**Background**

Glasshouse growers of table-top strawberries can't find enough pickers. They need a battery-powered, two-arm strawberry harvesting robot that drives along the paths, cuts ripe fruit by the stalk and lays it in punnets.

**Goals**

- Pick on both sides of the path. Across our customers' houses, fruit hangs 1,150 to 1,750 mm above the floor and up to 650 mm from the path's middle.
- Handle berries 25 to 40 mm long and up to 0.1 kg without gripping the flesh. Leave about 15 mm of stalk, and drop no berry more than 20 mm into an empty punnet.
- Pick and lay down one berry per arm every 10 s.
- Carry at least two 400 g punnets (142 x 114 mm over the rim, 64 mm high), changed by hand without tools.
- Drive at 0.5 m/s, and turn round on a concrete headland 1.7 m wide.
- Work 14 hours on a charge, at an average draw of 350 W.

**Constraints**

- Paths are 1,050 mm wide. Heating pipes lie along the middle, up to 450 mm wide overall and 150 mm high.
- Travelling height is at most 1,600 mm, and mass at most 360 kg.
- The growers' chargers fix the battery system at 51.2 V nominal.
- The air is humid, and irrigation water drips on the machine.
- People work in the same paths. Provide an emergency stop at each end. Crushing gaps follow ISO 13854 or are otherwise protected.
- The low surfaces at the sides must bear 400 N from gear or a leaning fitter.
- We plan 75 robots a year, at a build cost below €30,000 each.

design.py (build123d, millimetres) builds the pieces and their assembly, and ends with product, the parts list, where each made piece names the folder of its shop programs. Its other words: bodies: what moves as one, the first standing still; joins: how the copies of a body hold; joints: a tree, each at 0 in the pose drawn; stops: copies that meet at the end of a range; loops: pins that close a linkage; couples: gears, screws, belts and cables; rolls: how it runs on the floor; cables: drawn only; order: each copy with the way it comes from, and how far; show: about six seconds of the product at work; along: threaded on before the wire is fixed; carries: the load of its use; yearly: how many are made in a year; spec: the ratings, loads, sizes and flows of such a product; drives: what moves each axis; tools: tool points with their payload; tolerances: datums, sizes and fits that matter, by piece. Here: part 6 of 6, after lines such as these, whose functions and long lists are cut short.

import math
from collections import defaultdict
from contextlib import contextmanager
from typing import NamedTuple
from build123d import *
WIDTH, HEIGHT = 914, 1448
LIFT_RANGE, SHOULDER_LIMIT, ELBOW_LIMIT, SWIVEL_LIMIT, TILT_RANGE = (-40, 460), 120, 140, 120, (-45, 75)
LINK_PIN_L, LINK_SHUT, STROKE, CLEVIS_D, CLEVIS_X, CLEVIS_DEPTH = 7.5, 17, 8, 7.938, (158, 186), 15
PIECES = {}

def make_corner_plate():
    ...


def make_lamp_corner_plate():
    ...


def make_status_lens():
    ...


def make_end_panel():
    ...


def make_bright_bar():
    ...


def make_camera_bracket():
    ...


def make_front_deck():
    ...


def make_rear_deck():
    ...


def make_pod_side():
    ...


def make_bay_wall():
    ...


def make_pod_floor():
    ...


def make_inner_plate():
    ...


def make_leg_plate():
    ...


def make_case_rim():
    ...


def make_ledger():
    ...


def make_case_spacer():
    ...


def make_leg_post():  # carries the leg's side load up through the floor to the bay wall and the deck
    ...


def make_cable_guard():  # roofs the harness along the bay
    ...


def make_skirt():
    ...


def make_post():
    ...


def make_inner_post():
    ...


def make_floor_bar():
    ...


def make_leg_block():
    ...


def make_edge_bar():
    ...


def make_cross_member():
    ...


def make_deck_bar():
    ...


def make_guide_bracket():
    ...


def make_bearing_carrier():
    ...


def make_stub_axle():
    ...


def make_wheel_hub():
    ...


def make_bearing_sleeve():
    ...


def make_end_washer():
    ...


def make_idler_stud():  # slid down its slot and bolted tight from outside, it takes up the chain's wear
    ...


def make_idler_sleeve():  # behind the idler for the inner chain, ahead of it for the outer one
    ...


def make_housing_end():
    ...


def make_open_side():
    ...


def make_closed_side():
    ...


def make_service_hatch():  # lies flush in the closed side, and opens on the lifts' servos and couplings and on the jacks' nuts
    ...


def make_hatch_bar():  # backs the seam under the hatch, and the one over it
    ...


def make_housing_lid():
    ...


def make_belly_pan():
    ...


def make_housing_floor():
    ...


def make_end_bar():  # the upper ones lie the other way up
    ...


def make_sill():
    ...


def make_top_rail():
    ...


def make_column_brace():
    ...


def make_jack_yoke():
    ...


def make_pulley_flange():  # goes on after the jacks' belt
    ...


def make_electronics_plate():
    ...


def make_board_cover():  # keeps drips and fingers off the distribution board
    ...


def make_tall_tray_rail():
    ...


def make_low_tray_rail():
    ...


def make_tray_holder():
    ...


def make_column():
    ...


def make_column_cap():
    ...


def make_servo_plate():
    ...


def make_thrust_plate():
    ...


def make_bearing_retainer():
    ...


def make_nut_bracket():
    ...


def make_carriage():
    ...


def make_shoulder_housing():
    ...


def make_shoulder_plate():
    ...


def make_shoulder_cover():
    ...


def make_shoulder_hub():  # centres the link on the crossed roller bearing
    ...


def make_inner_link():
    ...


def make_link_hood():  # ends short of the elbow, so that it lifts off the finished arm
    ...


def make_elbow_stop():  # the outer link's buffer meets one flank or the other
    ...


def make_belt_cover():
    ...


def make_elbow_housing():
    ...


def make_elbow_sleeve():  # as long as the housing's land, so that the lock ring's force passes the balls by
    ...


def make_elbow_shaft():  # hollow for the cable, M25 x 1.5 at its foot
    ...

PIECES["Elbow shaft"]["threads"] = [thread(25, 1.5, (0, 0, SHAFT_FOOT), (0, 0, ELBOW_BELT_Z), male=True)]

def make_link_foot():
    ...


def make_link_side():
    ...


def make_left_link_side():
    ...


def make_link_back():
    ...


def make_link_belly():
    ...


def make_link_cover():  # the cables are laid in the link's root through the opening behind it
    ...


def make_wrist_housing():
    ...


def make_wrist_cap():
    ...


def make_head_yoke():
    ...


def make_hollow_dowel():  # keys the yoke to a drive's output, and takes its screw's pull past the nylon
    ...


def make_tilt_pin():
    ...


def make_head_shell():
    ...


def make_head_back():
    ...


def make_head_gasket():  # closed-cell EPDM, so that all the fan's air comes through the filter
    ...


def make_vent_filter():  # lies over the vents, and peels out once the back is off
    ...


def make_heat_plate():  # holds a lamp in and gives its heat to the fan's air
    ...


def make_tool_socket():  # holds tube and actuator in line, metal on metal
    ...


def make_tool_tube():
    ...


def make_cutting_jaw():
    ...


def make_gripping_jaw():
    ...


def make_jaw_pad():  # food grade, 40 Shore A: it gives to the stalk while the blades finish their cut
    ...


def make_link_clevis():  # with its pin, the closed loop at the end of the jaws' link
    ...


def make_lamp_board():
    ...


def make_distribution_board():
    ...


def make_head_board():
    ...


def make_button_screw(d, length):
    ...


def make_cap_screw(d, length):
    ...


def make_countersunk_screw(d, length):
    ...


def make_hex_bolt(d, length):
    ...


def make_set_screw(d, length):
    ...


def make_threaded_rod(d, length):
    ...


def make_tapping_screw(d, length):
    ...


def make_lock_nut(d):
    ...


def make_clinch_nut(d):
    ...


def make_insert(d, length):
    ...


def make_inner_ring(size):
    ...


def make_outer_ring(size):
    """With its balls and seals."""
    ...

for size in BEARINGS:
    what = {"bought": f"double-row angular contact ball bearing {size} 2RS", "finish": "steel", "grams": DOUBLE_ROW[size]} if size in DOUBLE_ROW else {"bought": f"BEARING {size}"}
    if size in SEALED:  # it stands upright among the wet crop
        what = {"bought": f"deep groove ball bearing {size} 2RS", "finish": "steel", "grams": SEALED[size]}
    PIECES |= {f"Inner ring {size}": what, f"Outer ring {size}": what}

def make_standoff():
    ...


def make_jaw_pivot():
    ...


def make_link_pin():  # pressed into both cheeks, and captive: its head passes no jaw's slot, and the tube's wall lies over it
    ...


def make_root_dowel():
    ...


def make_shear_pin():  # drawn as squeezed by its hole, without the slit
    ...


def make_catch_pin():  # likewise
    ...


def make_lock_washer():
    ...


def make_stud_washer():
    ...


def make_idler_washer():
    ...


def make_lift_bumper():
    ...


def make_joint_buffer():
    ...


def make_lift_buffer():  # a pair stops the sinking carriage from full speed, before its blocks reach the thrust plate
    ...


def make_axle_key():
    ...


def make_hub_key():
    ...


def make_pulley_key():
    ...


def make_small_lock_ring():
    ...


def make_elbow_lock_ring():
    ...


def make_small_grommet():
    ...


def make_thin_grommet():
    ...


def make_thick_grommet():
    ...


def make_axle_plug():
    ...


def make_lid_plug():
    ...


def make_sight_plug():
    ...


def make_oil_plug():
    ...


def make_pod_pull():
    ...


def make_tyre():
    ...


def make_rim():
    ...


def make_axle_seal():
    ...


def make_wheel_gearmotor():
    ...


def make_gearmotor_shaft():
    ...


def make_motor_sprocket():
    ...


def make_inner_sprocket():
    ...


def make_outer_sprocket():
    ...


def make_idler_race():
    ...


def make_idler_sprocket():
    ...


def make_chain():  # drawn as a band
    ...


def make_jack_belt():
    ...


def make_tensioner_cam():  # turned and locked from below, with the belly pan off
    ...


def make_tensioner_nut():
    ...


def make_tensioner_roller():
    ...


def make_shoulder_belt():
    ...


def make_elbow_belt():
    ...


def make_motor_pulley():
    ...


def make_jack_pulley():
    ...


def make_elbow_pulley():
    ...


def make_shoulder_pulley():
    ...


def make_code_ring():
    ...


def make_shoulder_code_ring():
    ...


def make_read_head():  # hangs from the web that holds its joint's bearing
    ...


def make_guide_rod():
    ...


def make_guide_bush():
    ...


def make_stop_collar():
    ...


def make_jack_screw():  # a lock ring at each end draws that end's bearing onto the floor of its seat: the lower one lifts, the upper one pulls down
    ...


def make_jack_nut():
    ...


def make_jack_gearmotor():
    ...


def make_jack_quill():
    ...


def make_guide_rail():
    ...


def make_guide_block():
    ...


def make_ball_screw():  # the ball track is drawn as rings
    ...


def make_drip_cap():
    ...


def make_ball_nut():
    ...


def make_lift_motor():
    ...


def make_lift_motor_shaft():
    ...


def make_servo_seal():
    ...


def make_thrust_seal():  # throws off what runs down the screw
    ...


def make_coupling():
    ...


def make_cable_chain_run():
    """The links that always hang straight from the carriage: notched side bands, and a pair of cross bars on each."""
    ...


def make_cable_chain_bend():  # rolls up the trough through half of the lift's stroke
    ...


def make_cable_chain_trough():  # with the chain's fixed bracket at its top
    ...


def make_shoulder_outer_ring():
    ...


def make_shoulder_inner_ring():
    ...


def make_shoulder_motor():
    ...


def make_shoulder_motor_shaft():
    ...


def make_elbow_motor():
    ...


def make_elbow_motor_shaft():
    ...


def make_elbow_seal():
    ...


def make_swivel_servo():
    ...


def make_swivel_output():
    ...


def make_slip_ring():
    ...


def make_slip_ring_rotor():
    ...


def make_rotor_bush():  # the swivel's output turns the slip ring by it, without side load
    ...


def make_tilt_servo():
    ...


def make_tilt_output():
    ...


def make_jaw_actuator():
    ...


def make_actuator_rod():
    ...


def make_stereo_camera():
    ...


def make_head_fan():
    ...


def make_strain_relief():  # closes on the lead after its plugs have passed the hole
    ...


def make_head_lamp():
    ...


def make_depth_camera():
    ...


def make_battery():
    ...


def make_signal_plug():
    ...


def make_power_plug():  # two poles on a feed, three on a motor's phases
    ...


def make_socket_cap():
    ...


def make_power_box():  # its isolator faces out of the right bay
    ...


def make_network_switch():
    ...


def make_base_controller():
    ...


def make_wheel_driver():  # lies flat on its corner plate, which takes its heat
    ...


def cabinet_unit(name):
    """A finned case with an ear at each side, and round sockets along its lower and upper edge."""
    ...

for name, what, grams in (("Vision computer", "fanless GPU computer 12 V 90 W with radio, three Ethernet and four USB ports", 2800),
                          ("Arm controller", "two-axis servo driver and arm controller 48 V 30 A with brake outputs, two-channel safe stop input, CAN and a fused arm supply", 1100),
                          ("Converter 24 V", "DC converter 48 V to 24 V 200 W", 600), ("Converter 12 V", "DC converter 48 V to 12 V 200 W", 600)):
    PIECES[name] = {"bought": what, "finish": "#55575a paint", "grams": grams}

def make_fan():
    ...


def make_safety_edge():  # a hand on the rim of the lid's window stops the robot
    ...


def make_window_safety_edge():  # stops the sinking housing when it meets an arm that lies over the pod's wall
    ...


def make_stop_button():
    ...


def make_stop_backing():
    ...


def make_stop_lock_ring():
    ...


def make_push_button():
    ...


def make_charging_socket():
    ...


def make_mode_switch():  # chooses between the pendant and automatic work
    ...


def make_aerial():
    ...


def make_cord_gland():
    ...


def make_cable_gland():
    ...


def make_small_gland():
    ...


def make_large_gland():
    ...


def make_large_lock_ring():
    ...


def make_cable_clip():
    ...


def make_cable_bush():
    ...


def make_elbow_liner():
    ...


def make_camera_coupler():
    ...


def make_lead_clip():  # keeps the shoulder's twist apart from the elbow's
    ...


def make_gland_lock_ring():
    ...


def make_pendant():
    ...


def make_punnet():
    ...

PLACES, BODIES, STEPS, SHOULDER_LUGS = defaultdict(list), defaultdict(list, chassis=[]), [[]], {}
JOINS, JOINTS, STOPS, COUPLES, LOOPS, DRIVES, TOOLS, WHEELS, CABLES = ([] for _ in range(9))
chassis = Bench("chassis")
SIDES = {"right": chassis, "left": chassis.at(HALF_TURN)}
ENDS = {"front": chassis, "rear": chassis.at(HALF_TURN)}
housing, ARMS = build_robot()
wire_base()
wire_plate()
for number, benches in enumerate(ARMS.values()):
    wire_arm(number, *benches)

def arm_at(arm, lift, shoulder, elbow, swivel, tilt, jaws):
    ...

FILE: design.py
SHOW = [
    {"move": {"roll": 500, "height": -100, "rear lift": 400}, "seconds": 1.2},
    {"move": {"height": 60, **arm_at("front", 330, -40, 120, 10, -20, STROKE), **arm_at("rear", 400, 10, -125, 25, -20, STROKE)}, "seconds": 1.3},
    {"move": {**arm_at("front", 380, 30, 80, -20, -20, STROKE), **arm_at("rear", 430, -40, -80, 30, -20, STROKE)}, "seconds": 0.8},
    {"move": {"front jaws": 0, "rear jaws": 0}, "seconds": 0.3},
    {"move": {**arm_at("front", 200, 33, 120, -51, 75, 0), **arm_at("rear", 200, -16, -120, 51, 75, 0)}, "seconds": 0.9},
    {"move": {"height": 0, "front lift": LIFT_RANGE[0], "rear lift": LIFT_RANGE[0]}, "seconds": 0.8},
    {"move": {"front jaws": STROKE, "rear jaws": STROKE}, "seconds": 0.3},
    {"move": {"front lift": 100, "rear lift": 100}, "seconds": 0.5},
]


def copies(name, piece):
    return [place * piece for place in PLACES[name]]


if __name__ == "__main__":
    assembly = Compound(children=[
        *copies("Corner plate", make_corner_plate()),  # Corner plate
        *copies("Lamp corner plate", make_lamp_corner_plate()),  # Lamp corner plate
        *copies("Status lens", make_status_lens()),  # Status lens
        *copies("End panel", make_end_panel()),  # End panel
        *copies("Bright bar", make_bright_bar()),  # Bright bar
        *copies("Camera bracket", make_camera_bracket()),  # Camera bracket
        *copies("Front deck", make_front_deck()),  # Front deck
        *copies("Rear deck", make_rear_deck()),  # Rear deck
        *copies("Pod side", make_pod_side()),  # Pod side
        *copies("Bay wall", make_bay_wall()),  # Bay wall
        *copies("Pod floor", make_pod_floor()),  # Pod floor
        *copies("Inner plate", make_inner_plate()),  # Inner plate
        *copies("Leg plate", make_leg_plate()),  # Leg plate
        *copies("Case rim", make_case_rim()),  # Case rim
        *copies("Ledger", make_ledger()),  # Ledger
        *copies("Case spacer", make_case_spacer()),  # Case spacer
        *copies("Leg post", make_leg_post()),  # Leg post
        *copies("Cable guard", make_cable_guard()),  # Cable guard
        *copies("Skirt", make_skirt()),  # Skirt
        *copies("Post", make_post()),  # Post
        *copies("Inner post", make_inner_post()),  # Inner post
        *copies("Floor bar", make_floor_bar()),  # Floor bar
        *copies("Leg block", make_leg_block()),  # Leg block
        *copies("Edge bar", make_edge_bar()),  # Edge bar
        *copies("Cross member", make_cross_member()),  # Cross member
        *copies("Deck bar", make_deck_bar()),  # Deck bar
        *copies("Guide bracket", make_guide_bracket()),  # Guide bracket
        *copies("Bearing carrier", make_bearing_carrier()),  # Bearing carrier
        *copies("Stub axle", make_stub_axle()),  # Stub axle
        *copies("Wheel hub", make_wheel_hub()),  # Wheel hub
        *copies("Bearing sleeve", make_bearing_sleeve()),  # Bearing sleeve
        *copies("End washer", make_end_washer()),  # End washer
        *copies("Idler stud", make_idler_stud()),  # Idler stud
        *copies("Idler sleeve", make_idler_sleeve()),  # Idler sleeve
        *copies("Housing end", make_housing_end()),  # Housing end
        *copies("Open side", make_open_side()),  # Open side
        *copies("Closed side", make_closed_side()),  # Closed side
        *copies("Service hatch", make_service_hatch()),  # Service hatch
        *copies("Hatch bar", make_hatch_bar()),  # Hatch bar
        *copies("Housing lid", make_housing_lid()),  # Housing lid
        *copies("Belly pan", make_belly_pan()),  # Belly pan
        *copies("Housing floor", make_housing_floor()),  # Housing floor
        *copies("End bar", make_end_bar()),  # End bar
        *copies("Sill", make_sill()),  # Sill
        *copies("Top rail", make_top_rail()),  # Top rail
        *copies("Column brace", make_column_brace()),  # Column brace
        *copies("Jack yoke", make_jack_yoke()),  # Jack yoke
        *copies("Pulley flange", make_pulley_flange()),  # Pulley flange
        *copies("Electronics plate", make_electronics_plate()),  # Electronics plate
        *copies("Board cover", make_board_cover()),  # Board cover
        *copies("Tall tray rail", make_tall_tray_rail()),  # Tall tray rail
        *copies("Low tray rail", make_low_tray_rail()),  # Low tray rail
        *copies("Tray holder", make_tray_holder()),  # Tray holder
        *copies("Column", make_column()),  # Column
        *copies("Column cap", make_column_cap()),  # Column cap
        *copies("Servo plate", make_servo_plate()),  # Servo plate
        *copies("Thrust plate", make_thrust_plate()),  # Thrust plate
        *copies("Bearing retainer", make_bearing_retainer()),  # Bearing retainer
        *copies("Nut bracket", make_nut_bracket()),  # Nut bracket
        *copies("Carriage", make_carriage()),  # Carriage
        *copies("Shoulder housing", make_shoulder_housing()),  # Shoulder housing
        *copies("Shoulder plate", make_shoulder_plate()),  # Shoulder plate
        *copies("Shoulder cover", make_shoulder_cover()),  # Shoulder cover
        *copies("Shoulder hub", make_shoulder_hub()),  # Shoulder hub
        *copies("Inner link", make_inner_link()),  # Inner link
        *copies("Link hood", make_link_hood()),  # Link hood
        *copies("Elbow stop", make_elbow_stop()),  # Elbow stop
        *copies("Belt cover", make_belt_cover()),  # Belt cover
        *copies("Elbow housing", make_elbow_housing()),  # Elbow housing
        *copies("Elbow sleeve", make_elbow_sleeve()),  # Elbow sleeve
        *copies("Elbow shaft", make_elbow_shaft()),  # Elbow shaft
        *copies("Link foot", make_link_foot()),  # Link foot
        *copies("Link side", make_link_side()),  # Link side
        *copies("Left link side", make_left_link_side()),  # Left link side
        *copies("Link back", make_link_back()),  # Link back
        *copies("Link belly", make_link_belly()),  # Link belly
        *copies("Link cover", make_link_cover()),  # Link cover
        *copies("Wrist housing", make_wrist_housing()),  # Wrist housing
        *copies("Wrist cap", make_wrist_cap()),  # Wrist cap
        *copies("Head yoke", make_head_yoke()),  # Head yoke
        *copies("Hollow dowel", make_hollow_dowel()),  # Hollow dowel
        *copies("Tilt pin", make_tilt_pin()),  # Tilt pin
        *copies("Head shell", make_head_shell()),  # Head shell
        *copies("Head back", make_head_back()),  # Head back
        *copies("Head gasket", make_head_gasket()),  # Head gasket
        *copies("Vent filter", make_vent_filter()),  # Vent filter
        *copies("Heat plate", make_heat_plate()),  # Heat plate
        *copies("Tool socket", make_tool_socket()),  # Tool socket
        *copies("Tool tube", make_tool_tube()),  # Tool tube
        *copies("Cutting jaw", make_cutting_jaw()),  # Cutting jaw
        *copies("Gripping jaw", make_gripping_jaw()),  # Gripping jaw
        *copies("Jaw pad", make_jaw_pad()),  # Jaw pad
        *copies("Link clevis", make_link_clevis()),  # Link clevis
        *copies("Lamp board", make_lamp_board()),  # Lamp board
        *copies("Distribution board", make_distribution_board()),  # Distribution board
        *copies("Head board", make_head_board()),  # Head board
        *copies("Inner ring 6205", make_inner_ring("6205")),  # Inner ring 6205
        *copies("Outer ring 6205", make_outer_ring("6205")),  # Outer ring 6205
        *copies("Inner ring 6201", make_inner_ring("6201")),  # Inner ring 6201
        *copies("Outer ring 6201", make_outer_ring("6201")),  # Outer ring 6201
        *copies("Inner ring 3201", make_inner_ring("3201")),  # Inner ring 3201
        *copies("Outer ring 3201", make_outer_ring("3201")),  # Outer ring 3201
        *copies("Inner ring 6800", make_inner_ring("6800")),  # Inner ring 6800
        *copies("Outer ring 6800", make_outer_ring("6800")),  # Outer ring 6800
        *copies("Inner ring 3905", make_inner_ring("3905")),  # Inner ring 3905
        *copies("Outer ring 3905", make_outer_ring("3905")),  # Outer ring 3905
        *copies("Inner ring 688", make_inner_ring("688")),  # Inner ring 688
        *copies("Outer ring 688", make_outer_ring("688")),  # Outer ring 688
        *copies("Standoff", make_standoff()),  # Standoff
        *copies("Jaw pivot", make_jaw_pivot()),  # Jaw pivot
        *copies("Link pin", make_link_pin()),  # Link pin
        *copies("Root dowel", make_root_dowel()),  # Root dowel
        *copies("Shear pin", make_shear_pin()),  # Shear pin
        *copies("Catch pin", make_catch_pin()),  # Catch pin
        *copies("Lock washer", make_lock_washer()),  # Lock washer
        *copies("Stud washer", make_stud_washer()),  # Stud washer
        *copies("Idler washer", make_idler_washer()),  # Idler washer
        *copies("Lift bumper", make_lift_bumper()),  # Lift bumper
        *copies("Joint buffer", make_joint_buffer()),  # Joint buffer
        *copies("Lift buffer", make_lift_buffer()),  # Lift buffer
        *copies("Axle key", make_axle_key()),  # Axle key
        *copies("Hub key", make_hub_key()),  # Hub key
        *copies("Pulley key", make_pulley_key()),  # Pulley key
        *copies("Small lock ring", make_small_lock_ring()),  # Small lock ring
        *copies("Elbow lock ring", make_elbow_lock_ring()),  # Elbow lock ring
        *copies("Small grommet", make_small_grommet()),  # Small grommet
        *copies("Thin grommet", make_thin_grommet()),  # Thin grommet
        *copies("Thick grommet", make_thick_grommet()),  # Thick grommet
        *copies("Axle plug", make_axle_plug()),  # Axle plug
        *copies("Lid plug", make_lid_plug()),  # Lid plug
        *copies("Sight plug", make_sight_plug()),  # Sight plug
        *copies("Oil plug", make_oil_plug()),  # Oil plug
        *copies("Pod pull", make_pod_pull()),  # Pod pull
        *copies("Tyre", make_tyre()),  # Tyre
        *copies("Rim", make_rim()),  # Rim
        *copies("Axle seal", make_axle_seal()),  # Axle seal
        *copies("Wheel gearmotor", make_wheel_gearmotor()),  # Wheel gearmotor
        *copies("Gearmotor shaft", make_gearmotor_shaft()),  # Gearmotor shaft
        *copies("Motor sprocket", make_motor_sprocket()),  # Motor sprocket
        *copies("Inner sprocket", make_inner_sprocket()),  # Inner sprocket
        *copies("Outer sprocket", make_outer_sprocket()),  # Outer sprocket
        *copies("Idler race", make_idler_race()),  # Idler race
        *copies("Idler sprocket", make_idler_sprocket()),  # Idler sprocket
        *copies("Chain", make_chain()),  # Chain
        *copies("Jack belt", make_jack_belt()),  # Jack belt
        *copies("Tensioner cam", make_tensioner_cam()),  # Tensioner cam
        *copies("Tensioner nut", make_tensioner_nut()),  # Tensioner nut
        *copies("Tensioner roller", make_tensioner_roller()),  # Tensioner roller
        *copies("Shoulder belt", make_shoulder_belt()),  # Shoulder belt
        *copies("Elbow belt", make_elbow_belt()),  # Elbow belt
        *copies("Motor pulley", make_motor_pulley()),  # Motor pulley
        *copies("Jack pulley", make_jack_pulley()),  # Jack pulley
        *copies("Elbow pulley", make_elbow_pulley()),  # Elbow pulley
        *copies("Shoulder pulley", make_shoulder_pulley()),  # Shoulder pulley
        *copies("Code ring", make_code_ring()),  # Code ring
        *copies("Shoulder code ring", make_shoulder_code_ring()),  # Shoulder code ring
        *copies("Read head", make_read_head()),  # Read head
        *copies("Guide rod", make_guide_rod()),  # Guide rod
        *copies("Guide bush", make_guide_bush()),  # Guide bush
        *copies("Stop collar", make_stop_collar()),  # Stop collar
        *copies("Jack screw", make_jack_screw()),  # Jack screw
        *copies("Jack nut", make_jack_nut()),  # Jack nut
        *copies("Jack gearmotor", make_jack_gearmotor()),  # Jack gearmotor
        *copies("Jack quill", make_jack_quill()),  # Jack quill
        *copies("Guide rail", make_guide_rail()),  # Guide rail
        *copies("Guide block", make_guide_block()),  # Guide block
        *copies("Ball screw", make_ball_screw()),  # Ball screw
        *copies("Drip cap", make_drip_cap()),  # Drip cap
        *copies("Ball nut", make_ball_nut()),  # Ball nut
        *copies("Lift motor", make_lift_motor()),  # Lift motor
        *copies("Lift motor shaft", make_lift_motor_shaft()),  # Lift motor shaft
        *copies("Servo seal", make_servo_seal()),  # Servo seal
        *copies("Thrust seal", make_thrust_seal()),  # Thrust seal
        *copies("Coupling", make_coupling()),  # Coupling
        *copies("Cable chain run", make_cable_chain_run()),  # Cable chain run
        *copies("Cable chain bend", make_cable_chain_bend()),  # Cable chain bend
        *copies("Cable chain trough", make_cable_chain_trough()),  # Cable chain trough
        *copies("Shoulder outer ring", make_shoulder_outer_ring()),  # Shoulder outer ring
        *copies("Shoulder inner ring", make_shoulder_inner_ring()),  # Shoulder inner ring
        *copies("Shoulder motor", make_shoulder_motor()),  # Shoulder motor
        *copies("Shoulder motor shaft", make_shoulder_motor_shaft()),  # Shoulder motor shaft
        *copies("Elbow motor", make_elbow_motor()),  # Elbow motor
        *copies("Elbow motor shaft", make_elbow_motor_shaft()),  # Elbow motor shaft
        *copies("Elbow seal", make_elbow_seal()),  # Elbow seal

        *copies("Swivel servo", make_swivel_servo()),  # Swivel servo
        *copies("Swivel output", make_swivel_output()),  # Swivel output
        *copies("Slip ring", make_slip_ring()),  # Slip ring
        *copies("Slip ring rotor", make_slip_ring_rotor()),  # Slip ring rotor
        *copies("Rotor bush", make_rotor_bush()),  # Rotor bush
        *copies("Tilt servo", make_tilt_servo()),  # Tilt servo
        *copies("Tilt output", make_tilt_output()),  # Tilt output
        *copies("Jaw actuator", make_jaw_actuator()),  # Jaw actuator
        *copies("Actuator rod", make_actuator_rod()),  # Actuator rod
        *copies("Stereo camera", make_stereo_camera()),  # Stereo camera
        *copies("Head fan", make_head_fan()),  # Head fan
        *copies("Strain relief", make_strain_relief()),  # Strain relief
        *copies("Head lamp", make_head_lamp()),  # Head lamp
        *copies("Depth camera", make_depth_camera()),  # Depth camera
        *copies("Battery", make_battery()),  # Battery
        *copies("Power box", make_power_box()),  # Power box
        *copies("Network switch", make_network_switch()),  # Network switch
        *copies("Base controller", make_base_controller()),  # Base controller
        *copies("Wheel driver", make_wheel_driver()),  # Wheel driver
        *copies("Signal plug", make_signal_plug()),  # Signal plug
        *copies("Power plug", make_power_plug()),  # Power plug
        *copies("Socket cap", make_socket_cap()),  # Socket cap
        *copies("Vision computer", cabinet_unit("Vision computer")),  # Vision computer
        *copies("Arm controller", cabinet_unit("Arm controller")),  # Arm controller
        *copies("Converter 24 V", cabinet_unit("Converter 24 V")),  # Converter 24 V
        *copies("Converter 12 V", cabinet_unit("Converter 12 V")),  # Converter 12 V
        *copies("Fan", make_fan()),  # Fan
        *copies("Safety edge", make_safety_edge()),  # Safety edge
        *copies("Window safety edge", make_window_safety_edge()),  # Window safety edge
        *copies("Stop button", make_stop_button()),  # Stop button
        *copies("Stop backing", make_stop_backing()),  # Stop backing
        *copies("Stop lock ring", make_stop_lock_ring()),  # Stop lock ring
        *copies("Push button", make_push_button()),  # Push button
        *copies("Charging socket", make_charging_socket()),  # Charging socket
        *copies("Mode switch", make_mode_switch()),  # Mode switch
        *copies("Aerial", make_aerial()),  # Aerial
        *copies("Cord gland", make_cord_gland()),  # Cord gland
        *copies("Cable gland", make_cable_gland()),  # Cable gland
        *copies("Small gland", make_small_gland()),  # Small gland
        *copies("Large gland", make_large_gland()),  # Large gland
        *copies("Large lock ring", make_large_lock_ring()),  # Large lock ring
        *copies("Cable clip", make_cable_clip()),  # Cable clip
        *copies("Cable bush", make_cable_bush()),  # Cable bush
        *copies("Elbow liner", make_elbow_liner()),  # Elbow liner
        *copies("Camera coupler", make_camera_coupler()),  # Camera coupler
        *copies("Lead clip", make_lead_clip()),  # Lead clip
        *copies("Gland lock ring", make_gland_lock_ring()),  # Gland lock ring
        *copies("Pendant", make_pendant()),  # Pendant
        *copies("Punnet", make_punnet()),  # Punnet
        *copies("Button screw M3x6", make_button_screw(3, 6)),  # Button screw M3x6
        *copies("Button screw M3x8", make_button_screw(3, 8)),  # Button screw M3x8
        *copies("Button screw M3x10", make_button_screw(3, 10)),  # Button screw M3x10
        *copies("Button screw M3x12", make_button_screw(3, 12)),  # Button screw M3x12
        *copies("Button screw M3x16", make_button_screw(3, 16)),  # Button screw M3x16
        *copies("Button screw M3x20", make_button_screw(3, 20)),  # Button screw M3x20
        *copies("Button screw M4x8", make_button_screw(4, 8)),  # Button screw M4x8
        *copies("Button screw M4x10", make_button_screw(4, 10)),  # Button screw M4x10
        *copies("Button screw M4x12", make_button_screw(4, 12)),  # Button screw M4x12
        *copies("Button screw M4x16", make_button_screw(4, 16)),  # Button screw M4x16
        *copies("Button screw M4x25", make_button_screw(4, 25)),  # Button screw M4x25
        *copies("Button screw M5x10", make_button_screw(5, 10)),  # Button screw M5x10
        *copies("Button screw M5x12", make_button_screw(5, 12)),  # Button screw M5x12
        *copies("Button screw M5x16", make_button_screw(5, 16)),  # Button screw M5x16
        *copies("Button screw M6x16", make_button_screw(6, 16)),  # Button screw M6x16
        *copies("Button screw M6x35", make_button_screw(6, 35)),  # Button screw M6x35
        *copies("Button screw M8x16", make_button_screw(8, 16)),  # Button screw M8x16
        *copies("Button screw M8x20", make_button_screw(8, 20)),  # Button screw M8x20
        *copies("Button screw M8x30", make_button_screw(8, 30)),  # Button screw M8x30
        *copies("Cap screw M4x16", make_cap_screw(4, 16)),  # Cap screw M4x16
        *copies("Cap screw M4x20", make_cap_screw(4, 20)),  # Cap screw M4x20
        *copies("Cap screw M4x30", make_cap_screw(4, 30)),  # Cap screw M4x30
        *copies("Cap screw M4x35", make_cap_screw(4, 35)),  # Cap screw M4x35
        *copies("Cap screw M4x40", make_cap_screw(4, 40)),  # Cap screw M4x40
        *copies("Cap screw M5x14", make_cap_screw(5, 14)),  # Cap screw M5x14
        *copies("Cap screw M5x20", make_cap_screw(5, 20)),  # Cap screw M5x20
        *copies("Cap screw M6x12", make_cap_screw(6, 12)),  # Cap screw M6x12
        *copies("Cap screw M6x16", make_cap_screw(6, 16)),  # Cap screw M6x16
        *copies("Cap screw M6x20", make_cap_screw(6, 20)),  # Cap screw M6x20
        *copies("Cap screw M6x30", make_cap_screw(6, 30)),  # Cap screw M6x30
        *copies("Cap screw M6x50", make_cap_screw(6, 50)),  # Cap screw M6x50
        *copies("Cap screw M8x25", make_cap_screw(8, 25)),  # Cap screw M8x25
        *copies("Cap screw M8x30", make_cap_screw(8, 30)),  # Cap screw M8x30
        *copies("Clinch nut M3", make_clinch_nut(3)),  # Clinch nut M3
        *copies("Clinch nut M5", make_clinch_nut(5)),  # Clinch nut M5
        *copies("Countersunk screw M6x20", make_countersunk_screw(6, 20)),  # Countersunk screw M6x20
        *copies("Countersunk screw M6x30", make_countersunk_screw(6, 30)),  # Countersunk screw M6x30
        *copies("Hex bolt M8x20", make_hex_bolt(8, 20)),  # Hex bolt M8x20
        *copies("Hex bolt M8x60", make_hex_bolt(8, 60)),  # Hex bolt M8x60
        *copies("Hex bolt M10x16", make_hex_bolt(10, 16)),  # Hex bolt M10x16
        *copies("Hex bolt M10x25", make_hex_bolt(10, 25)),  # Hex bolt M10x25
        *copies("Insert M3x4", make_insert(3, 4)),  # Insert M3x4
        *copies("Insert M4x6", make_insert(4, 6)),  # Insert M4x6
        *copies("Lock nut M3", make_lock_nut(3)),  # Lock nut M3
        *copies("Lock nut M4", make_lock_nut(4)),  # Lock nut M4
        *copies("Lock nut M6", make_lock_nut(6)),  # Lock nut M6
        *copies("Set screw M4x4", make_set_screw(4, 4)),  # Set screw M4x4
        *copies("Set screw M4x5", make_set_screw(4, 5)),  # Set screw M4x5
        *copies("Tapping screw 2.2x6.5", make_tapping_screw(2.2, 6.5)),  # Tapping screw 2.2x6.5
        *copies("Tapping screw 2.2x9.5", make_tapping_screw(2.2, 9.5)),  # Tapping screw 2.2x9.5
        *copies("Tapping screw 2.2x13", make_tapping_screw(2.2, 13)),  # Tapping screw 2.2x13
        *copies("Tapping screw 2.9x9.5", make_tapping_screw(2.9, 9.5)),  # Tapping screw 2.9x9.5
        *copies("Threaded rod M3x130", make_threaded_rod(3, 130)),  # Threaded rod M3x130
    ])

product = {
    "name": "Two-arm strawberry harvesting robot",
    "yearly": 75,
    "pieces": PIECES,
    "bodies": dict(BODIES),
    "joins": JOINS,
    "joints": JOINTS,
    "tolerances": {"together": [[side, "Link foot"] for side in ("Link side", "Left link side")]},
    "stops": STOPS,
    "couples": COUPLES,
    "loops": LOOPS,
    "drives": DRIVES,
    "tools": TOOLS,
    "rolls": {"along": [0, -1, 0], "wheels": WHEELS},
    # Rails. 51.2 V: four batteries in series on 16 mm2, through the power box's 80 A fuse and its isolator, which makes all dead
    #   (66 A with every drive at its rated load; the arms rest while the wheels turn it on the spot).
    #   First contactor: each wheel driver on a 2 x 6 mm2 feed and a 40 A fuse of its own (17 A rated, 24 A at the peak torque).
    #   Second contactor: the distribution board's drive rail, 6 mm2 on 40 A (24 A rated, 48 A for 0.3 s with all axes at their peak).
    #   Both rails and their 6 mm2 return (28 A rated, 52 A peak) end in ring lugs on the board's 85 A bolt terminals;
    #   from there each arm controller, 2 x 2.5 mm2 on 20 A (11 A rated, 24 A peak).
    #   Isolator alone: the logic rail on 10 A, and the base controller (0.7 A through its 4 A plug) on a 3 A fuse of its own.
    #   24 V 8 A and 12 V 16 A: the two converters. 5 V 0.8 A: each head board's regulator. Charging socket: 2 x 2.5 mm2 on 16 A.
    # Wheel motors: wheel driver, 3 x 4 mm2, and a second cable for brake and encoder, through glands in the bay's floor.
    # Jack motor, brake, encoder: second axis of the front arm controller. Lift servo, brake, encoder: arm controller, hybrid cable.
    # Shoulder and elbow with their brakes, swivel: their own drivers, chained on the arm cable (48 V on 1 mm2, fused 10 A; 24 V 3 A; CAN),
    #   whose cores lie loose in a sleeve where they twist; each read head plugs into its joint's driver.
    # Tilt servo, jaw actuator, head lamps, head fan, stereo cameras' 5 V: head board, fed through the swivel's slip ring.
    # Stereo cameras' data: two shielded USB pairs through the slip ring, then the twisting lead to the coupler on the carriage, and a chain
    #   cable from there to the vision computer.
    # Both stop buttons, start and reset buttons, mode switch, the safety edges of lid and side window: the power box's safety relay.
    #   Its two-channel stop line runs by wire, through no software, to the safe stop input of each arm controller (yellow cable) and each
    #   wheel driver (cores of the base controller's supply cable and of the bus cable), and in the arm cable on to the arm's own drivers.
    #   The drives brake at once; 0.3 s later both contactors open and the spring brakes of wheels, jack, lifts, shoulders and elbows close.
    # Pendant (5 V), lamp board (12 V), network switch (powered Ethernet): base controller. Depth cameras: network switch, which powers
    #   them and leads their data to the vision computer. Fan, aerial: vision computer.
    # A cable of several cores is drawn as one strand, and only the pods' plugs are drawn
    "cables": CABLES,
    "order": STEPS[0],
    "show": SHOW,
    "carries": [{"on": ["Pod floor-1", "Pod floor-2"], "newtons": 400}],  # a fitter leaning on the floors of the side bays, or gear set down there
    "spec": {"size": [None, WIDTH, HEIGHT], "grams": 323000, "volts": 51.2, "watts": 350, "run_hours": 14},
}
